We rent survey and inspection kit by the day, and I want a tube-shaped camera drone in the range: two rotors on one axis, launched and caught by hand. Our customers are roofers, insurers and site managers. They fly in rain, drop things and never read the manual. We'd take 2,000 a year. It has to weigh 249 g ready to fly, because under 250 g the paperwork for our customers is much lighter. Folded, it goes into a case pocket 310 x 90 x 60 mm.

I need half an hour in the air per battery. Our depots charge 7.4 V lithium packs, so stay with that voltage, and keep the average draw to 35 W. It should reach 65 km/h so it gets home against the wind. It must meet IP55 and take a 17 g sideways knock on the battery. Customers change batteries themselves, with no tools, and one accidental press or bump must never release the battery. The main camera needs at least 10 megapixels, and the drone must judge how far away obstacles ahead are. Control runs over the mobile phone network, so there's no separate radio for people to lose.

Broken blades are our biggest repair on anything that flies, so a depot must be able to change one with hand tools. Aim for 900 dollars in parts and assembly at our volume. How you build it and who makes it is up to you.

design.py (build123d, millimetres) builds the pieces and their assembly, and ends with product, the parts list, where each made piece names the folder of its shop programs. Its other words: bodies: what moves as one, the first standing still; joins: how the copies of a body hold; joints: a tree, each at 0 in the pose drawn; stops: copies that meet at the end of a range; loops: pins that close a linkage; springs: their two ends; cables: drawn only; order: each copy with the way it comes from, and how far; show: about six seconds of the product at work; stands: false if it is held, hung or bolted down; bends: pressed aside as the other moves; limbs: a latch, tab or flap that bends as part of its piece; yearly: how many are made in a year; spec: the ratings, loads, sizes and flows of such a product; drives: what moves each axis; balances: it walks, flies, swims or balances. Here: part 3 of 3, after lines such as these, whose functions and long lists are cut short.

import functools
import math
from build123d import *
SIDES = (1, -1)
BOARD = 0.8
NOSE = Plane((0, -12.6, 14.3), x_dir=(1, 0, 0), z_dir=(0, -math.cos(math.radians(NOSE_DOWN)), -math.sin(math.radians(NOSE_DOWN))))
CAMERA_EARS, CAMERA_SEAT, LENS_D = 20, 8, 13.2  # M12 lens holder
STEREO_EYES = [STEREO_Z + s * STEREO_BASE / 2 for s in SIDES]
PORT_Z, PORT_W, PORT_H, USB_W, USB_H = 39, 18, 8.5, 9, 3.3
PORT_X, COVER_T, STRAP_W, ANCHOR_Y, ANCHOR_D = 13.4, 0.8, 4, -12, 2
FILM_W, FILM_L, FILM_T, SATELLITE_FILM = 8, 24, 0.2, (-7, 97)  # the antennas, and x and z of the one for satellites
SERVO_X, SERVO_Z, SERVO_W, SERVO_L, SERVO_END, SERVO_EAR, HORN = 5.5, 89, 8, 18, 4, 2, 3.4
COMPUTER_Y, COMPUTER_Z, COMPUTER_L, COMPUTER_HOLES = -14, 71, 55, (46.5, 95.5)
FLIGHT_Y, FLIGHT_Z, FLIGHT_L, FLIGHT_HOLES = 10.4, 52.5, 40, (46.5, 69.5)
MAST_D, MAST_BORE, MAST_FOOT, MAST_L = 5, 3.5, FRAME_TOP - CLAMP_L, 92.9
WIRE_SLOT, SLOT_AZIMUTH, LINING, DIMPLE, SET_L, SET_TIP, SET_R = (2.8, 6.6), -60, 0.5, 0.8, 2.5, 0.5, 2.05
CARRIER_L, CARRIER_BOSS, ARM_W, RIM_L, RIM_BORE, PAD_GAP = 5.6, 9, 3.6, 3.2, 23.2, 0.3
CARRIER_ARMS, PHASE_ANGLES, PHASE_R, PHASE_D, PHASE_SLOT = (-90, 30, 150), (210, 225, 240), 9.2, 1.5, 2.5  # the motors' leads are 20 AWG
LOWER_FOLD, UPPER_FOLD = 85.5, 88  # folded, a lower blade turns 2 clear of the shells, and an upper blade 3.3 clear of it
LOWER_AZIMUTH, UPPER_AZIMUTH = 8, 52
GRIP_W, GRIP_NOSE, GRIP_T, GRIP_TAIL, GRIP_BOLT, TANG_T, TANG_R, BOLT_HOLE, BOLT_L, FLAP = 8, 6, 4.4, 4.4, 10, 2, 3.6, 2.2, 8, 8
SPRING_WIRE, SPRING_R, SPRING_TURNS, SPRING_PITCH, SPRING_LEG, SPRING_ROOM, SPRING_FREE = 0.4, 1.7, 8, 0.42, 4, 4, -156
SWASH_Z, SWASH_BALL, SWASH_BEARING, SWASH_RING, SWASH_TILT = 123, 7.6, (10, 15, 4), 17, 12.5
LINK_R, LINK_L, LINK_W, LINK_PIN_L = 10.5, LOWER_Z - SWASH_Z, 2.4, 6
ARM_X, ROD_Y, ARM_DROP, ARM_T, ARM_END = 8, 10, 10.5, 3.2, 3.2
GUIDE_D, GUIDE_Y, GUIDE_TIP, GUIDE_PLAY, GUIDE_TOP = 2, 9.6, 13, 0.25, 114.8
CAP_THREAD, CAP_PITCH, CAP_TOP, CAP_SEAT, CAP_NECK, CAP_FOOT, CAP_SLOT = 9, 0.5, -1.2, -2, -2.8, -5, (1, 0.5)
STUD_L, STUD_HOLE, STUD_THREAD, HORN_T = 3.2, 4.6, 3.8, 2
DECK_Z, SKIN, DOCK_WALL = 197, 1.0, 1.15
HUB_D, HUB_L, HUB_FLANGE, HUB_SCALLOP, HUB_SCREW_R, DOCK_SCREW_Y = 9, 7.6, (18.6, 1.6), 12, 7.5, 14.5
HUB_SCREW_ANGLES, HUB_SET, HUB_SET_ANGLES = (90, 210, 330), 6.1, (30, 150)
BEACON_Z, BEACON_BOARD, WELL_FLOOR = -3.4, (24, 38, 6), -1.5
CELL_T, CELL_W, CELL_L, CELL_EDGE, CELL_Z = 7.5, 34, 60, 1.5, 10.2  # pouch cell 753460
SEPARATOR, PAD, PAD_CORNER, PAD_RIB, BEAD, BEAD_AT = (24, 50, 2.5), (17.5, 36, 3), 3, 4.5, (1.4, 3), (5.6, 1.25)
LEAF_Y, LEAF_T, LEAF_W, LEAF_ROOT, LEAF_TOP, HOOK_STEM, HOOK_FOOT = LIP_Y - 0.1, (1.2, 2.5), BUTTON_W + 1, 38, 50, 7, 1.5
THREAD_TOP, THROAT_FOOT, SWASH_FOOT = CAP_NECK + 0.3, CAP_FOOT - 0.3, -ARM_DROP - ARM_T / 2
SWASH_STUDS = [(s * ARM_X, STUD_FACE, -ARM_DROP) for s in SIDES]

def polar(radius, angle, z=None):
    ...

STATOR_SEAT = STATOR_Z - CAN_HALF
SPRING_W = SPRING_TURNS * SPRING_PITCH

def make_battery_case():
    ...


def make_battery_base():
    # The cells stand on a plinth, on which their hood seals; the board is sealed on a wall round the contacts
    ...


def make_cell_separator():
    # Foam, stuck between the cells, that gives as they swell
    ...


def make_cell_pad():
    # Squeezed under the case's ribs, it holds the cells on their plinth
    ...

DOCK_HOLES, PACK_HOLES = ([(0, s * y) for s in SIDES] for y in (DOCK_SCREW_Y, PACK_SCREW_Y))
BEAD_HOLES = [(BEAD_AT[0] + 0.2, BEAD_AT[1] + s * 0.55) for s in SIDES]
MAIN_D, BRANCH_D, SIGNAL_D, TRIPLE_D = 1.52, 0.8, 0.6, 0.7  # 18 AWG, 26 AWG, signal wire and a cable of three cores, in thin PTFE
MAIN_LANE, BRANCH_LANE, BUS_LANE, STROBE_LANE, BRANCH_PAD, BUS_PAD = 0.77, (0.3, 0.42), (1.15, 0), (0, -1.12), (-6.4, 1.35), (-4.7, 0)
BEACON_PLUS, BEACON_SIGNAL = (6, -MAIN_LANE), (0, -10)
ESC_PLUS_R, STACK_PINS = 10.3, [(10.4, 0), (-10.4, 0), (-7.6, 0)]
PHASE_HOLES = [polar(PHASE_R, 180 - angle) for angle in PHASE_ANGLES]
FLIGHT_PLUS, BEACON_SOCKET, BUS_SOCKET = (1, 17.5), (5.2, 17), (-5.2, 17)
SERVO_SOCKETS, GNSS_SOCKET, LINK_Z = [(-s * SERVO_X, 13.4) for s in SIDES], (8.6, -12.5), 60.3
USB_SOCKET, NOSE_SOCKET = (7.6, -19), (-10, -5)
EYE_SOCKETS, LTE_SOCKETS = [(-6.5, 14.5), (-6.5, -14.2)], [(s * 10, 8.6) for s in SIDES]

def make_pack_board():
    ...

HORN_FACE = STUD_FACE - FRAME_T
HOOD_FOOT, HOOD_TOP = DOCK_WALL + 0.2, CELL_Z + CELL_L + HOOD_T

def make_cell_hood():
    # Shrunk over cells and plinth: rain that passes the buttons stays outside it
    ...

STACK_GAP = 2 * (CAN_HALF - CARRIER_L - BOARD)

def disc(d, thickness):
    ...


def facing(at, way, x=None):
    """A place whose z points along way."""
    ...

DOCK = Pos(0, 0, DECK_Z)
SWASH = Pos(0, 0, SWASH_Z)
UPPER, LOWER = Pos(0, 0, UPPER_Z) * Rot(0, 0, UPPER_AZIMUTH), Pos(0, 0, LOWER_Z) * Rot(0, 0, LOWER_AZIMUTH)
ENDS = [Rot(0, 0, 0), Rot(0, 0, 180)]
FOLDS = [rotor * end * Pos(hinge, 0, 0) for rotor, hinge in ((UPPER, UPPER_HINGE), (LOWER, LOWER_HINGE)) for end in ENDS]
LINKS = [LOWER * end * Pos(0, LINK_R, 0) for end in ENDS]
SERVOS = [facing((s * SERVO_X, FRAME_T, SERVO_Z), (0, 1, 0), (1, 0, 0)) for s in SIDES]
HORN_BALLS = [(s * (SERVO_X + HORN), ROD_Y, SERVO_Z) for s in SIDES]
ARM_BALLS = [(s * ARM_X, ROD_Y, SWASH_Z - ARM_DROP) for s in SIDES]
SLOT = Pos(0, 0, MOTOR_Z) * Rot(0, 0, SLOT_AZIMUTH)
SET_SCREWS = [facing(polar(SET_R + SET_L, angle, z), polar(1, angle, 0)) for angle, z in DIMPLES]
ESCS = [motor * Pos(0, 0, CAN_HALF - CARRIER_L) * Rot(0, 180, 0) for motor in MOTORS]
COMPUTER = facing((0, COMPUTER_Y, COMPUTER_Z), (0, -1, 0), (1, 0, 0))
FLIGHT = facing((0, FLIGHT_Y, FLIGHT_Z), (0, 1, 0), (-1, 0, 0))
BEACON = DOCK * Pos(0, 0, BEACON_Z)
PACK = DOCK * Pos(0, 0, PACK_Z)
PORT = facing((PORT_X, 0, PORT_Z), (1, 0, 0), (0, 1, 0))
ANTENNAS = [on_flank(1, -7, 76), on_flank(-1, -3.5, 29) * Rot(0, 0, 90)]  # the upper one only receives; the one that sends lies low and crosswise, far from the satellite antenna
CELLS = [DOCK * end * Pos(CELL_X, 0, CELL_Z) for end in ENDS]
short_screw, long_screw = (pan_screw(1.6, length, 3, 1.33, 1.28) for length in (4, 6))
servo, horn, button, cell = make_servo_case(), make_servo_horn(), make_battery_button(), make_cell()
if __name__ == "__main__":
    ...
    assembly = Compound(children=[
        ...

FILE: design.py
        *[DOCK * Pos(x, y, WELL_FLOOR) * long_screw for x, y in DOCK_HOLES],  # Dock screw
        DOCK * make_battery_base(),  # Battery base-1
        PACK * make_pack_board(),  # Pack board-1
        *[place * cell for place in CELLS],  # Cell
        DOCK * facing((-SEPARATOR[2] / 2, 0, CELL_Z + CELL_L / 2), (1, 0, 0), (0, 1, 0)) * make_cell_separator(),  # Cell separator-1
        DOCK * Pos(*BEAD_AT, CELL_Z - BEAD[1]) * disc(*BEAD),  # Thermistor-1
        DOCK * Pos(0, 0, HOOD_FOOT) * make_cell_hood(),  # Cell hood-1
        DOCK * Pos(0, 0, HOOD_TOP) * make_cell_pad(),  # Cell pad-1
        DOCK * make_battery_case(),  # Battery case-1
        *[DOCK * end * button for end in ENDS],  # Battery button
    ])


# ---------------------------------------------------------------- product

def spot(place, *at):
    return [round(v, 3) for v in (place * Pos(*(at or (0, 0, 0)))).position]


def way(place, *along):
    return [round(v, 5) for v in (place * Pos(*along)).position - place.position]


def copies(name, *numbers):
    """Copies of a piece: the first so many, or those numbered."""
    return [f"{name}-{k}" for k in (range(1, numbers[0] + 1) if len(numbers) == 1 else numbers)]


def made(name, material, finish, **more):
    return {name: {"folder": name.lower().replace(" ", "_"), "material": material, "finish": finish, **more}}


def bought(name, what, material, finish, grams, **more):
    return {name: {"bought": what, "material": material, "finish": finish, "grams": grams, **more}}


def standard(name, what, finish="stainless steel"):
    return {name: {"bought": what, "finish": finish}}


def thread(d, pitch, start, end, male=False):
    return {"male": male, "d": d, "pitch": pitch, "from": list(start), "to": list(end)}


def fastener(name, what, grams, d, pitch, start, end, finish="stainless steel"):
    """A bought screw whose thread runs between two depths under its head; a negative pitch cuts its own."""
    return bought(name, what, "stainless steel", finish, grams, threads=[thread(d, pitch, (0, 0, -start), (0, 0, -end), male=True)])


def put(names, source=(0, 0, 1), travel=20):
    return {"put": [names] if isinstance(names, str) else names, "from": list(source), "travel": travel}


def group(name, steps, source, travel):
    return [{"group": name, "steps": steps}, put("@" + name, source, travel)]


WHITE, BLACK = "#eef0f4 plastic", "#1c1c1e plastic"
NYLON, ALLOY, BRONZE, ACETAL = "PA6-GF30", "aluminium 6061-T6", "phosphor bronze", "acetal (POM)"
MOTOR = "frameless outrunner motor 2205, 12 slots, 14 poles, 1200 KV, 0.17 ohm, 7.4 V 40 W, 11 A peak, for 180 C"
SERVO = "digital micro servo 3.5 g, 5 V, 0.07 N m, with aluminium horn"
ROTOR_BEARING, SWASH_BEARING_NAME = "ball bearing MR85ZZ 5 x 8 x 2.5, stainless", "ball bearing 6700ZZ 10 x 15 x 4, stainless"
UP, DOWN, FRONT, REAR, RIGHT, LEFT = (0, 0, 1), (0, 0, -1), (0, -1, 0), (0, 1, 0), (1, 0, 0), (-1, 0, 0)
BLADES = ["upper blade 1", "upper blade 2", "lower blade 1", "lower blade 2"]
BLADE_COPIES = copies("Upper blade", 2) + copies("Lower blade", 2)
HUBS = ["Upper hub-1", "Upper hub-1", "Lower hub-1", "Lower hub-1"]

CARRIERS, BELL_COPIES, FOLD_ENDS = ["Stator carrier-1", "Lower carrier-1"], ["Upper bell-1", "Bell-1"], [UPPER_FOLD] * 2 + [LOWER_FOLD] * 2
HUB_BODIES = ["upper rotor", "upper rotor", "lower hub", "lower hub"]
FOLD_JOINTS = [name.replace("blade", "fold") for name in BLADES]
SERVO_SIDES, LATCH_SWING, LATCH_Z = ["right", "left"], 3.1, LEAF_ROOT - 2
SWASH_LEVEL = {"right servo": 0, "left servo": 0}
LOWER_FOLDED = {"lower fold 1": LOWER_FOLD, "lower fold 2": LOWER_FOLD}

pieces = {
    **made("Left shell", "PC", WHITE), **made("Right shell", "PC", WHITE), **made("Collar", "PC", WHITE), **made("Nose bezel", "PC", "#08080a plastic"),
    **made("Stereo bar", ALLOY, "aluminium"), **made("Stereo ring", ALLOY, "aluminium"),
    **made("Front gasket", "silicone", "black rubber"), **made("Port cover", "silicone", "#c8c9cd rubber"), **made("Boot", "silicone", "#d8d9dd rubber"),
    **made("Contact seal", "silicone", "black rubber"), **made("Dock gasket", "silicone", "#d8d9dd rubber"), **made("Lead grommet", "silicone", "black rubber"), **made("Slot grommet", "silicone", "black rubber"),
    **made("Mast grommet", "silicone", "black rubber"), **made("Power key", "silicone", "#c8c9cd rubber"),
    # Glass-filled nylon, which the antennas' waves pass
    **made("Frame", NYLON, BLACK),
    **made("Swash body", NYLON, BLACK, threads=[*[thread(1.6, 0.35, (x, y, z), (x, y - STUD_THREAD, z)) for x, y, z in SWASH_STUDS], thread(CAP_THREAD, CAP_PITCH, (0, 0, THROAT_FOOT), (0, 0, THREAD_TOP))]),
    **made("Mast clamp", NYLON, BLACK), **made("Upper hub", NYLON, BLACK), **made("Lower hub", NYLON, BLACK), **made("Blade grip", NYLON, BLACK),
    **made("Upper blade", NYLON, "#46464a plastic"), **made("Lower blade", NYLON, "#46464a plastic"), **made("Swash ring", NYLON, BLACK),
    # Only the eyes of these two give, as they snap on their balls
    **made("Pitch link", ACETAL, BLACK, flexible=True), **made("Servo rod", ACETAL, BLACK, flexible=True),
    **made("Swash ball", "stainless steel 303", "stainless steel"), **made("Bearing collar", "stainless steel 303", "stainless steel"), **made("Thrust collar", "stainless steel 303", "stainless steel"),
    **made("Fold bush", BRONZE, "bronze"),
    **made("Swash cap", BRONZE, "bronze", threads=[thread(CAP_THREAD, CAP_PITCH, (0, 0, CAP_NECK), (0, 0, CAP_FOOT), male=True)]),
    **made("Fold spring", "stainless spring steel 301", "stainless steel", flexible=True),
    **made("Mast", "stainless steel 420", "blackened steel"),
    **{name: piece for part in ("Motor can", "Stator carrier", "Lower carrier", "Bell", "Upper bell") for name, piece in made(part, ALLOY, "black anodised").items()},
    **made("Dock hub", ALLOY, "black anodised", threads=[thread(2, 0.4, polar(MAST_D / 2, angle, HUB_SET), polar(HUB_D / 2, angle, HUB_SET)) for angle in HUB_SET_ANGLES]),
    **made("Dock bowl", "PC", WHITE), **made("Beacon lens", "PC", "#ffffff plastic"), **made("Dock deck", "PC", WHITE),
    **made("Battery case", "PC V0", WHITE), **made("Battery base", "PC V0", WHITE), **made("Battery button", "PC V0", "#6e6e72 plastic"),
    **made("Cell pad", "foam", "black foam"), **made("Cell separator", "foam", "black foam"),
    **{name: piece for board in ("Pack board", "Beacon board", "Speed controller", "Flight board", "Computer board") for name, piece in made(board, "FR4", "green").items()},
    **bought("Stator", MOTOR, "copper on silicon steel", "copper", 9.8), **bought("Magnet ring", MOTOR, "steel and neodymium", "blackened steel", 4),
    **bought("Rotor bearing inner", ROTOR_BEARING, "stainless steel", "stainless steel", 0.14), **bought("Rotor bearing outer", ROTOR_BEARING, "stainless steel", "stainless steel", 0.2),
    **bought("Swash bearing inner", SWASH_BEARING_NAME, "stainless steel", "stainless steel", 0.7), **bought("Swash bearing outer", SWASH_BEARING_NAME, "stainless steel", "stainless steel", 1.1),
    **bought("Pivot bush", "oil-filled sintered bronze bush 2 x 3 x 2", "sintered bronze", "bronze", 0.05),
    **bought("Wave spring", "crest-to-crest wave spring for a bore of 8 and a shaft of 5, free length 2.8, 13.4 N/mm, stainless", "stainless spring steel", "stainless steel", 0.07, flexible=True),
    **bought("Circlip", "circlip DIN 471 5 x 0.6, stainless", "stainless spring steel", "stainless steel", 0.08, flexible=True),
    **bought("Stack pin", "board-to-board contact pin 1.0, 12 A", "brass", "gold", 0.06), **bought("Stack socket", "spring socket for a contact pin 1.0, 12 A", "brass", "gold", 0.09),
    **bought("Controller pad", "thermal gap pad 0.4, 6 W/mK", "silicone", "#8fa3c8 rubber", 0.03), **bought("Vent membrane", "vent 6 with an adhesive ring, IP67", "membrane on polyester fleece", "white plastic", 0.01),
    **bought("Servo case", SERVO, "plastic", "#202a44 plastic", 3.3), **bought("Servo horn", SERVO, "aluminium", "aluminium", 0.2, threads=[thread(1.6, 0.35, (HORN, 0, HORN_FACE), (HORN, 0, HORN_FACE - HORN_T))]),
    **fastener("Horn ball", "link ball 3, M1.6 x 2", 0.15, 1.6, 0.35, 0, HORN_T), **fastener("Link ball", "link ball 3, M1.6 x 3.2", 0.17, 1.6, 0.35, 0, STUD_L),
    **bought("Main camera", "camera module 12.3 MP, M12 lens, 3.3 V 0.5 W", "plastic and glass", "#18181a plastic", 5.5), **bought("Stereo camera", "camera module 1 MP, global shutter, 3.3 V 0.15 W", "plastic and glass", "#101012 plastic", 0.6),
    **bought("Nose window", "coated glass window 14.8 x 0.5", "glass", "#26262a glass", 0.24), **bought("Stereo window", "coated glass window 6.5 x 0.5", "glass", "#26262a glass", 0.04),
    **bought("Processor", "vision processor with stacked RAM and 64 GB flash, 12 x 12 ball grid, 2.5 W", "epoxy", "black plastic", 0.5), **bought("Thermal pad", "soft thermal putty pad 1.0, 6 W/mK", "silicone", "#8fa3c8 rubber", 0.3),
    **bought("LTE antenna", "adhesive film antenna, LTE", "polyimide", "#b06a1c plastic", 0.2), **bought("Satellite antenna", "adhesive film antenna, GNSS", "polyimide", "#b06a1c plastic", 0.2),
    **bought("USB socket", "sealed USB-C socket with lead", "stainless steel", "stainless steel", 0.9), **bought("Battery contacts", "spring contact block, 6 pins at 2.5, 9 A each, stroke 1.4", "plastic and brass", "gold", 0.8),
    **bought("Cell", "lithium-polymer pouch cell 753460 with tabs, 3.7 V 2.4 Ah, 12 A, 20 A for 10 s", "aluminium laminate", "aluminium", 31), **bought("Thermistor", "bead thermistor 10k NTC, with leads", "epoxy", "black plastic", 0.02),
    **bought("Cell hood", "adhesive-lined heat-shrink sleeve, wall 0.15, one end welded shut", "polyolefin", "#2a4f9a plastic", 1.1),
    # Machine screws and link balls go in with removable threadlocker, which joins leaves out
    **standard("Controller screw", "ISO7045 M1.6x4"), **standard("Bar screw", "ISO7045 M1.6x4"), **fastener("Blade screw", "low-head screw M2 x 8, head 4 x 0.8, cross recess", 0.22, 2, 0.4, 0, BOLT_L), **standard("Blade nut", "ISO10511 M2"),
    **fastener("Set screw", "cone-point set screw M2 x 2.5, ISO 4027", 0.04, 2, 0.4, 0, SET_L - 0.75),
    **fastener("Can screw", "countersunk screw M2 x 4, head 3.8, hexagon socket, with a sealing patch under its head", 0.1, 2, 0.4, 0.9, 4, "blackened steel"),
    **{name: piece for pin, size, grams in (("Pivot", "2 x 6", 0.15), ("Lock", "2 x 5", 0.12), ("Fold", "1.5 x 12", 0.16), ("Link", "1.5 x 6", 0.08))
       for name, piece in bought(pin + " pin", f"hardened hinge pin {size}, knurled at one end", "stainless steel 420", "stainless steel", grams).items()},
    **standard("Board screw", "TAPPING 1.6x4"), **{name: piece for screw in ("Servo", "Clamp", "Camera", "Hub") for name, piece in standard(screw + " screw", "TAPPING 1.6x6").items()},
    **{name: piece for screw in ("Shell", "Dock") for name, piece in fastener(screw + " screw", "thread-forming screw 1.6 x 6, with a sealing patch under its head", 0.11, 1.6, -0.67, 0, 6).items()},
}

bodies = {
    "frame": ["Mast-1"],
    "upper rotor": ["Upper bell-1", "Magnet ring-1", *copies("Rotor bearing outer", 1, 2), "Upper hub-1", *copies("Pivot pin", 1, 2), *copies("Lock pin", 2), *copies("Fold pin", 1, 2), *copies("Fold spring", 1, 2)],
    "lower rotor": ["Bell-1", "Magnet ring-2", *copies("Rotor bearing outer", 3, 4), *copies("Pivot bush", 2)],
    "lower hub": ["Lower hub-1", *copies("Pivot pin", 3, 4), *copies("Fold pin", 3, 4), *copies("Fold spring", 3, 4), *copies("Link pin", 2)],
    **{name: [f"Blade grip-{k}", f"Fold bush-{k}", blade_copy, f"Blade screw-{k}", f"Blade nut-{k}"] for k, (name, blade_copy) in enumerate(zip(BLADES, BLADE_COPIES), 1)},
    **{f"link {k}": [f"Pitch link-{k}"] for k in (1, 2)},
    "swashplate": ["Swash body-1", "Swash cap-1", "Swash bearing inner-1", *copies("Link ball", 2)],
    "swash ring": ["Swash ring-1", "Swash bearing outer-1"],
    **{f"{side} horn": [f"Servo horn-{k}", f"Horn ball-{k}"] for k, side in enumerate(SERVO_SIDES, 1)},
    **{f"{side} rod": [f"Servo rod-{k}"] for k, side in enumerate(SERVO_SIDES, 1)},
    "battery": ["Battery case-1", "Battery base-1", "Pack board-1", *copies("Board screw", 9, 10), *copies("Cell", 2),
                "Cell separator-1", "Thermistor-1", "Cell hood-1", "Cell pad-1", *copies("Battery button", 2)],
}

joins = [
    *[[f"{name}-{k}", other, "glue"] for name, others in (("Stator", CARRIERS), ("Lead grommet", CARRIERS), ("Controller pad", CARRIERS), ("Magnet ring", BELL_COPIES), ("Stereo window", copies("Stereo ring", 2)))
      for k, other in enumerate(others, 1)],
    *[[f"Stack {name}-{k}", board, "solder"] for name, board in zip(("pin", "socket"), copies("Speed controller", 2)) for k in (1, 2, 3)],
    *[[name, "Mast-1", "glue"] for name in copies("Slot grommet", 2) + copies("Mast grommet", 2) + ["Swash ball-1"]],
    *[[f"Rotor bearing outer-{k}", BELL_COPIES[(k - 1) // 2], "press"] for k in range(1, 5)],
    *[[name, "Bell-1", "press"] for name in copies("Pivot bush", 2)], *[[name, "Upper hub-1", "press"] for name in copies("Lock pin", 2) + ["Upper bell-1"]],
    *[[f"Fold bush-{k}", f"Blade grip-{k}", "press"] for k in range(1, 5)],
    *[[f"{pin}-{k}", hub_copy, "press"] for pin in ("Pivot pin", "Fold pin") for k, hub_copy in enumerate(HUBS, 1)],
    *[[name, "Lower hub-1", "press"] for name in copies("Link pin", 2)],
    # Epoxy only takes the play out of these two seats
    ["Swash body-1", "Swash bearing inner-1", "glue"], ["Swash ring-1", "Swash bearing outer-1", "glue"],
    # A drop of it locks the cap's thread
    ["Swash cap-1", "Swash body-1", "glue"],
    # A bead of peelable silicone seals the shells to each other and to the collar and the bezel; it is renewed when they are opened
    ["Left shell-1", "Right shell-1", "glue"], *[[name, shell, "glue"] for name in ("Collar-1", "Nose bezel-1") for shell in ("Left shell-1", "Right shell-1")],
    ["Boot-1", "Collar-1", "snap"], ["Mast clamp-1", "Mast-1", "clamp"], ["Processor-1", "Computer board-1", "solder"], ["Thermal pad-1", "Processor-1", "glue"],
    *[[name, "Stereo bar-1", "glue"] for name in copies("Stereo camera", 2) + copies("Stereo ring", 2)],
    ["Nose window-1", "Nose bezel-1", "glue"], ["USB socket-1", "Right shell-1", "glue"], ["Vent membrane-1", "Right shell-1", "glue"], ["Port cover-1", "Right shell-1", "snap"],
    ["LTE antenna-1", "Right shell-1", "glue"], ["LTE antenna-2", "Left shell-1", "glue"], ["Satellite antenna-1", "Left shell-1", "glue"],
    # A medium-strength retaining compound (6 MPa, 150 C, made to be parted cold) seals and stiffens mast, carriers and can; the screws locate them while it sets.
    # To reach the speed controllers, the lower rotor is taken off, the can is slit and peeled away, and a puller draws the lower carrier with 0.7 kN; only the can is renewed
    *[[name, other, "glue"] for name in CARRIERS for other in ("Mast-1", "Motor can-1")],
    # A weak, removable sealant closes this seat against rain; its set screws hold it
    ["Dock hub-1", "Mast-1", "glue"],
    # Silicone seals the hub in the bowl, and the pack's board on the wall round its contacts
    ["Dock hub-1", "Dock bowl-1", "glue"], ["Pack board-1", "Battery base-1", "glue"], ["Beacon lens-1", "Dock bowl-1", "glue"], ["Battery contacts-1", "Beacon board-1", "solder"],
    *[[name, other, how] for name in copies("Cell", 2) for other, how in (("Pack board-1", "solder"), ("Cell separator-1", "glue"), ("Cell hood-1", "glue"))],
    ["Thermistor-1", "Cell-1", "glue"], ["Cell hood-1", "Battery base-1", "glue"],
    ["Cell pad-1", "Cell hood-1", "glue"], *[[name, "Battery case-1", "weld"] for name in copies("Battery button", 2) + ["Battery base-1"]],
]

joints = [
    {"name": "upper rotor", "type": "hinge", "on": "frame", "moves": "upper rotor", "at": spot(UPPER), "axis": UP},
    {"name": "lower rotor", "type": "hinge", "on": "frame", "moves": "lower rotor", "at": spot(LOWER), "axis": UP, "after": SWASH_LEVEL},
    {"name": "blade pitch", "type": "hinge", "on": "lower rotor", "moves": "lower hub", "at": spot(LOWER), "axis": way(LOWER, 1, 0, 0), "range": [-SWASH_TILT, SWASH_TILT]},
    # Spinning holds the blades out against their springs. The upper rotor starts first and stops last
    *[{"name": joint, "type": "hinge", "on": on, "moves": name, "at": spot(fold), "axis": way(fold, 0, 1, 0), "range": [-FLAP, end], "holds_by": "load", "after": first}
      for joint, name, on, fold, end, first in zip(FOLD_JOINTS, BLADES, HUB_BODIES, FOLDS, FOLD_ENDS, [{**SWASH_LEVEL, **LOWER_FOLDED}] * 2 + [SWASH_LEVEL] * 2)],
    *[{"name": f"link {k}", "type": "hinge", "on": "lower hub", "moves": f"link {k}", "at": spot(place), "axis": way(LOWER, 1, 0, 0), "range": [-SWASH_TILT, SWASH_TILT]} for k, place in enumerate(LINKS, 1)],
    # Any two ends of the servos' travel leave the swashplate clear of the mast
    {"name": "swash", "type": "ball", "on": "frame", "moves": "swashplate", "at": spot(SWASH), "axis": UP, "range": [-SWASH_TILT, SWASH_TILT]},
    {"name": "swash ring", "type": "hinge", "on": "swashplate", "moves": "swash ring", "at": spot(SWASH), "axis": UP},
    *[{"name": f"{side} servo", "type": "hinge", "on": "frame", "moves": f"{side} horn", "at": spot(place), "axis": [0, -s, 0], "range": [-30, 30]} for side, place, s in zip(SERVO_SIDES, SERVOS, SIDES)],
    *[{"name": f"{side} rod", "type": "ball", "on": f"{side} horn", "moves": f"{side} rod", "at": at, "axis": UP, "range": [-40, 40]} for side, at in zip(SERVO_SIDES, HORN_BALLS)],
    # Two raked hooks hold the battery. They open in opposite ways, so no knock frees both; it lifts off only while both buttons are pressed
    {"name": "battery", "type": "slide", "on": "frame", "moves": "battery", "at": spot(DOCK), "axis": UP, "range": [0, 20], "comes_out": True, "lifts_off": True, "after": {"front latch": LATCH_SWING, "rear latch": LATCH_SWING}},
]

# As the swashplate nods, its pin rises between the prongs and slides out between them
GUIDE_WAY = [round(v, 5) for v in Vector(0, ARM_DROP, GUIDE_Y).normalized()]
loops = [
    *[{"type": "ball", "between": [f"link {k}", "swash ring"], "at": spot(place, 0, 0, -LINK_L), "axis": way(place, 0, 1, 0)} for k, place in enumerate(LINKS, 1)],
    *[{"type": "ball", "between": [f"{side} rod", "swashplate"], "at": at, "axis": REAR} for side, at in zip(SERVO_SIDES, ARM_BALLS)],
    {"type": "slot", "between": ["frame", "swashplate"], "at": spot(SWASH, 0, GUIDE_Y, -ARM_DROP), "axis": REAR, "along": GUIDE_WAY},
]


def stator_steps(k, out, contacts):
    inner = [-v for v in out]
    return [{"put": [CARRIERS[k - 1]]}, put([f"Lead grommet-{k}", f"Controller pad-{k}"], inner), put(f"Stator-{k}", out),
            *group(f"controller {k}", [{"put": [f"Speed controller-{k}"]}, put(copies(contacts, 3), inner)], inner, 20), put(copies("Controller screw", 2 * k - 1, 2 * k), inner)]


def rotor_steps(k, out, rotor):
    """A bell with its magnets and bearings, and its hub pinned on."""
    inner = [-v for v in out]
    rings = lambda n: [f"Rotor bearing outer-{n}", f"Rotor bearing inner-{n}"]
    radial = lambda name, first, along: [put(f"{name}-{first + n}", way(rotor * end, *along), 35) for n, end in enumerate(ENDS)]
    bushes, lock_pins = ([], radial("Lock pin", 1, REAR)) if rotor is UPPER else (radial("Pivot bush", 1, RIGHT), [])
    steps = [{"put": [BELL_COPIES[k - 1]]}, *bushes, put(f"Magnet ring-{k}", inner), put(rings(2 * k - 1), inner), put(rings(2 * k), out), put(HUBS[2 * k - 1], out)]
    return steps + radial("Pivot pin", 2 * k - 1, RIGHT) + lock_pins


def blade_steps(k):
    fold = FOLDS[k - 1]
    steps = [{"put": [f"Blade grip-{k}"]}, put(f"Fold spring-{k}"), put(f"Fold bush-{k}", way(fold, 0, -1, 0)), put(BLADE_COPIES[k - 1], way(fold, 1, 0, 0)), put(f"Blade screw-{k}"), put(f"Blade nut-{k}", DOWN)]
    return group(BLADES[k - 1], steps, UP, 7) + [put(f"Fold pin-{k}", way(fold, 0, 1, 0), 14)]


NOSE_OUT, NOSE_IN = way(Location(NOSE), 0, 0, 1), way(Location(NOSE), 0, 0, -1)
order = [
    {"put": ["Mast-1"]}, *[put(f"Slot grommet-{k}", way(SLOT * end, 1, 0, 0), 8) for k, end in enumerate(ENDS, 1)], put("Mast grommet-1", UP, 8), put("Mast grommet-2", DOWN, 8),
    # Each stator's group is programmed, and runs a test bell under full load on a bench spindle, before it is bonded on the mast
    *group("upper stator", stator_steps(1, UP, "Stack pin"), UP, 45), put("Set screw-1", REAR),
    put("Wave spring-1", UP, 35), put("Thrust collar-1", UP, 35), *group("upper head", rotor_steps(1, UP, UPPER), UP, 35), put("Bearing collar-1"), put("Circlip-1"),
    *group("bowl", [{"put": ["Dock bowl-1"]}, put("Dock hub-1"), put(copies("Hub screw", 3))], UP, 15), *[put(f"Set screw-{k}", way(SET_SCREWS[k - 1], 0, 0, 1)) for k in (3, 4)], put("Beacon lens-1"), put("Dock gasket-1"),
    # The beacon board comes with its leads, which draw it down as they pass into the mast. The battery pair is then soldered to the upper speed controller, whose face lies open
    *group("beacon", [{"put": ["Beacon board-1"]}, put("Battery contacts-1"), put("Contact seal-1")], UP, 15), put("Dock deck-1"), put(copies("Dock screw", 2)),
    # The lower one comes with its three leads, which go in at the slot and out at the mast's foot. It plugs onto the upper one.
    # The open stack is then powered at the dock: both controllers must answer on the bus wire, and the fuselage's pair must carry 3 A. Only then is the can bonded on
    *group("lower stator", stator_steps(2, DOWN, "Stack socket"), DOWN, 65), put("Set screw-2", FRONT), put("Motor can-1", DOWN, 70), put("Can screw-1", REAR), put("Can screw-2", FRONT),
    put("Wave spring-2", DOWN, 50), put("Thrust collar-2", DOWN, 50), *group("lower head", rotor_steps(2, DOWN, LOWER), DOWN, 50), put("Bearing collar-2", DOWN, 35), put("Circlip-2", DOWN, 35),
    *group("swashplate", [{"put": ["Swash body-1"]}, put("Swash ball-1", DOWN), put("Swash cap-1", DOWN), put(copies("Link ball", 2), REAR), put("Boot-1"), put("Collar-1"),
                          put(["Swash bearing inner-1", "Swash bearing outer-1"]), put("Swash ring-1")], DOWN, 35),
    *[step for k, place in enumerate(LINKS, 1) for step in (put(f"Pitch link-{k}", way(place, 0, 1, 0), 10), put(f"Link pin-{k}", way(place, 1, 0, 0), 8))],
    {"group": "frame", "steps": [{"put": ["Frame-1"]}, *[put([f"Servo case-{k}", f"Servo horn-{k}"], REAR) for k in (1, 2)], put(copies("Servo screw", 4), REAR), put(copies("Horn ball", 2), REAR), put("Flight board-1", REAR), put(copies("Board screw", 4), REAR)]},
    {"put": ["@frame"], "path": [[0, 3, 0], [0, 0, -25]]},
    put("Mast clamp-1", FRONT), put(copies("Clamp screw", 4), FRONT), put(copies("Servo rod", 2), REAR),
    *group("computer", [{"put": ["Computer board-1"]}, put("Processor-1", FRONT), put("Thermal pad-1", FRONT), put("Stereo bar-1", FRONT), put(copies("Bar screw", 2), REAR), put(copies("Stereo camera", 2), REAR),
                        put(copies("Stereo ring", 2), FRONT), put(copies("Stereo window", 2), FRONT), put("Front gasket-1", FRONT)], FRONT, 20),
    put(copies("Board screw", 5, 6, 7, 8), FRONT),
    # Each shell's leads have a loop, and are plugged in on the boards' outer faces while the shell lies beside the frame
    *group("left shell", [{"put": ["Left shell-1"]}, put(["LTE antenna-2", "Satellite antenna-1", "Power key-1"], RIGHT),
                          *group("nose camera", [{"put": ["Nose bezel-1"]}, put("Nose window-1", NOSE_OUT), put("Main camera-1", NOSE_IN), put(copies("Camera screw", 2), NOSE_IN)], RIGHT, 20)], LEFT, 45),
    *group("right shell", [{"put": ["Right shell-1"]}, put(["LTE antenna-1", "Vent membrane-1", "USB socket-1"], LEFT), put("Port cover-1", RIGHT)], RIGHT, 30), put(copies("Shell screw", 4), RIGHT, 30),
    *[step for k in range(1, 5) for step in blade_steps(k)],
    # The tabs are soldered to the board, 4 below the pouches: the pack's minus, the series link's two, then the pack's plus
    *group("battery", [{"put": ["Battery base-1"]}, put("Pack board-1"), put(copies("Board screw", 9, 10)),
                       *group("cells", [{"put": ["Cell-1"]}, put("Cell separator-1", LEFT), put("Cell-2", LEFT), put("Thermistor-1", DOWN)], UP, 20), put("Cell hood-1", UP, 80), put("Cell pad-1"),
                       *group("case", [{"put": ["Battery case-1"]}, *[{"put": [f"Battery button-{k}"], "path": [[0, 4 * s, 0], [0, 0, -50]]} for k, s in enumerate(SIDES, 1)]], UP, 80)], UP, 20),
]


def lead(d, colour, *corners, body="frame"):
    """A cable from corner to corner, bent round each at a little over three diameters."""
    corners = [Vector(corner) for corner in corners]
    ways = [(b - a).normalized() for a, b in zip(corners, corners[1:])]
    points = [(corners[0], ways[0])]
    for corner, before, after in zip(corners[1:], ways, ways[1:]):
        radius, half = 3.2 * d, math.radians(before.get_angle(after)) / 2
        middle = corner + (after - before).normalized() * radius * (1 / math.cos(half) - 1)
        points += [(corner - before * radius * math.tan(half), before), (middle, (before + after).normalized()), (corner + after * radius * math.tan(half), after)]
    points.append((corners[-1], ways[-1]))
    return {"d": d, "finish": colour + " plastic", "through": [[body, *([round(v, 3) for v in vector] for vector in point)] for point in points]}


def to_flight_board(lane, at, height, reach):
    """Down the mast, out between the servos at that height, down behind the flight board, and into it."""
    start, (x, y, z) = spot(SLOT, *lane, 0)[:2], spot(FLIGHT, *at, BOARD)
    return [(*start, height), (start[0], reach, height), (x, reach, z), (x, y, z)]


def main_lead(s):
    """From under the beacon board down the mast, and out of the slot in a bow that rises to the upper speed controller."""
    x, y, _ = spot(BEACON, s * BEACON_PLUS[0], s * BEACON_PLUS[1], 0)
    top, end = UNDER_BEACON - MAIN_D / 2, STACK_GAP / 2 - 0.6
    return [(x, y, top), (0, y, top), (0, y, top - 8), *[spot(SLOT, s * MAIN_LANE, 0, z) for z in (10, end - ESC_PLUS_R + MAIN_LANE)], spot(SLOT, s * ESC_PLUS_R, 0, end)]


def branch_lead(s):
    lane, level = (BRANCH_LANE[0], -s * BRANCH_LANE[1]), 0.7 - STACK_GAP / 2
    return [spot(SLOT, BRANCH_PAD[0], -s * BRANCH_PAD[1], level - 0.3), spot(SLOT, -3.2, lane[1], level), spot(SLOT, *lane, level), *to_flight_board(lane, (s * FLIGHT_PLUS[0], FLIGHT_PLUS[1]), 86, 18.5)]


POLES = ((1, "red"), (-1, "black"))
UNDER_BEACON, BEFORE_COMPUTER = DECK_Z + BEACON_Z, COMPUTER_Y - BOARD - 0.9

# Rails
#   VBAT 7.4 V, 3.6 A in hover, 11 A at 72 km/h, held by the speed controllers to the cells' 12 A, and to 17 A for 10 s: two cells, pack board (series link, cut-off at 35 A and never under 25 A, 25 A fuse, balancer),
#        spring contacts, beacon board and its main switch, 18 AWG pair down the mast, upper speed controller, stack pins, lower speed controller, a 6 A fuse that only guards the 26 AWG pair
#        to the flight board, the fuselage's 3 A fuse on that board's outer face, link cable to the computer board
#   5 V 2 A from the flight board's converter (coil for 4.5 A): servos, and its 3.3 V 0.3 A regulator for controller and sensors
#   3.8 V 3 A from the computer board's converter (coil for 5.6 A): processor, modem, and a 3.3 V 0.3 A regulator for the cameras
# Drives and sensors
#   Each rotor motor: its speed controller (three half bridges of 20 A and 2 x 5 milliohms, sensorless, with a thermistor), three phase leads; commands on the bus wire from the flight board.
#        A shunt and a comparator end each pulse at 11 A, and a rotor that stays blocked is switched off. Each controller may draw 8 A for 10 s at most, and holds the rms of any minute to 5.4 A;
#        with 1.2 A for the fuselage that is 12 A. 72 km/h takes 81 W, so on a pack under 6.8 V the top speed gives way, to about 71 km/h at 6.6 V.
#        Hover takes 2,650 rpm, 0.025 N m and 3.4 A. 72 km/h takes 4,700 rpm, 0.053 N m and 7 A, with 8 W lost in the stator and 0.8 W in the bridges. Full thrust is 2.7 times the weight for 10 s, and twice the weight for good.
#        At that speed the air takes 0.45 W/K from the can and the open stators, which run 40 K warmer than it
#   Each servo: a timer output of the flight board, three-core lead: brown to ground on pin 1, red to 5 V on pin 2, orange to the signal on pin 3
#   Strobe (3.3 V), the cells' thermistor and the power key: flight board, three-core lead in the mast
#   Inertial sensor, barometer, compass: on the flight board, which notches once and twice the rotors' speed out of the gyro's signal. Satellite and LTE antennas: coaxial leads
#   Cameras and USB: computer board. The nose camera is fixed; its pan, tilt and zoom are digital
#   Power and stop key: a fresh battery leaves the drone off, and holding the key for 2 s switches it on. A press stops the rotors, and holding it for 1.5 s opens the main switch without any software.
#        There is no brake; a stop command or a silent bus also switches the drivers off
cables = [
    *[lead(0.35, "black", spot(PACK, *at, BOARD), spot(DOCK, BEAD_AT[0], BEAD_AT[1] + s * 0.25, CELL_Z - BEAD[1]), body="battery") for s, at in zip(SIDES, BEAD_HOLES)],
    *[lead(MAIN_D, colour, *main_lead(s)) for s, colour in POLES],
    *[lead(PHASE_D, "black", spot(place, *at, 0), spot(place, *at, -CARRIER_L - STATOR_SEAT)) for place in ESCS for at in PHASE_HOLES],
    *[lead(BRANCH_D, colour, *branch_lead(s)) for s, colour in POLES],
    lead(TRIPLE_D, "white", spot(BEACON, *BEACON_SIGNAL, -TRIPLE_D / 2), *[(-1.05, -0.4, UNDER_BEACON - drop) for drop in (TRIPLE_D / 2, 8)], spot(SLOT, *STROBE_LANE, 10), *to_flight_board(STROBE_LANE, BEACON_SOCKET, 82, 16)),
    lead(SIGNAL_D, "yellow", spot(SLOT, *BUS_PAD, 0.3 - STACK_GAP / 2), spot(SLOT, -2.8, 0, -1.3), spot(SLOT, *BUS_LANE, -1.3), *to_flight_board(BUS_LANE, BUS_SOCKET, 84, 17)),
    *[lead(0.7, colour, (s * SERVO_X + x, -7, SERVO_Z + SERVO_END - SERVO_L), (s * SERVO_X + x, -7, FLIGHT_Z + at[1]), spot(FLIGHT, at[0] - x, at[1], 0))
      for s, at in zip(SIDES, SERVO_SOCKETS) for x, colour in ((-0.8, "orange"), (0, "red"), (0.8, "brown"))],
    # The link is a six-core ribbon, whose slack is creased upward, away from the shells' screw below it; the nose camera's lead is a flexible print
    lead(0.8, "grey", *[(0, y, z) for y, z in ((FLIGHT_Y, LINK_Z), (4, LINK_Z), (0.5, LINK_Z + 7), (-5, LINK_Z + 7), (-8.5, LINK_Z), (COMPUTER_Y, LINK_Z))]),
    lead(1.2, "black", (USB_SOCKET[0] - 1, -6, PORT_Z), (USB_SOCKET[0] - 1, -10.5, PORT_Z), (-4, -10.5, PORT_Z), (-4, -10.5, 31), (USB_SOCKET[0], -12, 31), (USB_SOCKET[0], BEFORE_COMPUTER - 0.6, 40), spot(COMPUTER, *USB_SOCKET, BOARD + 0.9)),
    lead(0.3, "#b06a1c", *[spot(Location(NOSE), -5, 4, -CAMERA_SEAT - out) for out in (7, 10)], (-8, 8, 32), (NOSE_SOCKET[0], 8, 38), (NOSE_SOCKET[0], BEFORE_COMPUTER - 1.4, 38),
         (NOSE_SOCKET[0], BEFORE_COMPUTER - 1.4, COMPUTER_Z + NOSE_SOCKET[1] - 5), spot(COMPUTER, *NOSE_SOCKET, BOARD + 1)),
    *[lead(0.9, "black", (-4.25, BEFORE_COMPUTER, z), (at[0] - 0.9, BEFORE_COMPUTER, z), spot(COMPUTER, *at, BOARD + 0.9)) for z, at in zip(STEREO_EYES, EYE_SOCKETS)],
    # Each coaxial lead has a free hairpin of 35 to 40 at its plug, which lies in its own shell's half and reaches with that shell 45 aside.
    # Only the rest is taped to the wall, clear of the screws' bosses: the upper LTE lead along the flank, the lower one below z 60, the satellite lead above z 50
    lead(0.8, "grey", spot(COMPUTER, *LTE_SOCKETS[0], BOARD + 1.6), (8.4, -18.4, 73), (8.4, -18.4, 61), (13.8, -17.4, 61), (14.1, -16.5, 91), (14.2, -8, 92), spot(ANTENNAS[0], -1, -10, 0.6)),
    lead(0.8, "grey", spot(COMPUTER, *LTE_SOCKETS[1], BOARD + 1.6), (-7.8, -18.4, 85), (-7.8, -18.4, 97), (-13.1, -17.2, 97), (-13.1, -18, 60), (-11.5, -18, 44), (-12.6, -12.5, 39), spot(ANTENNAS[1], 2, 9, 0.6)),
    lead(0.8, "grey", (SATELLITE_FILM[0], 21, SATELLITE_FILM[1] - FILM_L / 2 + 2), (-9, 21, 76), (-9, 20.4, 50), (-10.3, 16.2, 22), (-4, 16.2, 22), spot(FLIGHT, *GNSS_SOCKET, BOARD + 1.6)),
]

product = {
    "name": "Coaxial drone",
    "yearly": 2000,
    "pieces": pieces,
    "bodies": bodies,
    "joins": joins,
    "joints": joints,
    "loops": loops,
    "stops": [{"joint": joint, "at": at, "between": [f"Blade grip-{k}", hub_copy]} for k, (joint, hub_copy, end) in enumerate(zip(FOLD_JOINTS, HUBS, FOLD_ENDS), 1) for at in (-FLAP, end)]
             + [{"joint": "battery", "at": 0, "between": ["Battery base-1", "Dock deck-1"]}],
    "limbs": [{"name": name, "of": f"Battery button-{k}", "box": [[-8, -25, 0], [8, -CELL_W / 2, LATCH_Z]], "at": spot(DOCK * end, 0, LEAF_T[1] / 2 - LEAF_Y, LATCH_Z), "axis": way(end, 1, 0, 0), "range": [0, LATCH_SWING]}
              for k, (name, end) in enumerate(zip(("front latch", "rear latch"), ENDS), 1)]
             + [{"name": "port cover", "of": "Port cover-1", "box": [[-PORT_W / 2 - 0.5, -PORT_H, -3], [PORT_W, PORT_H, 1]], "at": spot(PORT, -PORT_W / 2 - 0.5, 0, COVER_T), "axis": DOWN, "range": [0, 90]}],
    "springs": [{"copy": f"Fold spring-{k}", "from": [on, spot(fold, -SPRING_LEG, SPRING_W / 2, -SPRING_R)], "to": [name, spot(fold, SPRING_LEG, -SPRING_W / 2, -SPRING_R)]}
                for k, (name, on, fold) in enumerate(zip(BLADES, HUB_BODIES, FOLDS), 1)],
    "bends": [["Boot-1", "Swash body-1"]],
    "drives": [
        *[{"joint": joint, "by": [f"Stator-{k}", f"Magnet ring-{k}"], "rated": 0.055, "peak": 0.085, "speed": 32400} for k, joint in enumerate(("upper rotor", "lower rotor"), 1)],
        *[{"joint": f"{side} servo", "by": [f"Servo case-{k}", f"Servo horn-{k}"], "rated": 0.04, "peak": 0.07, "speed": 1000} for k, side in enumerate(SERVO_SIDES, 1)],
    ],
    "cables": cables,
    "order": order,
    "show": [
        {"move": {"upper rotor": 720, "lower rotor": -720, "right servo": 0, "left servo": 0}, "seconds": 1.5, "steady": True},
        {"move": {"upper rotor": 1080, "lower rotor": -1080, "right servo": 10, "left servo": 10}, "seconds": 0.8, "steady": True},
        {"move": {"upper rotor": 1440, "lower rotor": -1440, "right servo": -28, "left servo": 28}, "seconds": 0.8, "steady": True},
        {"move": {"upper rotor": 1800 - UPPER_AZIMUTH, "lower rotor": -1800 - LOWER_AZIMUTH, "right servo": 0, "left servo": 0}, "seconds": 1.2},
        {"move": LOWER_FOLDED, "seconds": 0.9},
        {"move": {"upper fold 1": UPPER_FOLD, "upper fold 2": UPPER_FOLD}, "seconds": 0.9},
    ],
    "stands": False,
    "balances": True,
    "spec": {"grams": 249, "size": [None, None, 275], "volts": 7.4, "watts": 35, "ip": 55, "run_hours": 0.5,
             # A knock of 17 g on the battery, and a blade's pull at full speed
             "loads": [{"on": "Battery case-1", "newtons": 14, "way": FRONT, "at": spot(DOCK, 0, 22, 40)},
                       {"on": "Lower blade-1", "newtons": 105, "way": way(FOLDS[2], 1, 0, 0), "at": spot(FOLDS[2], 63, 0, 0)}]},
}
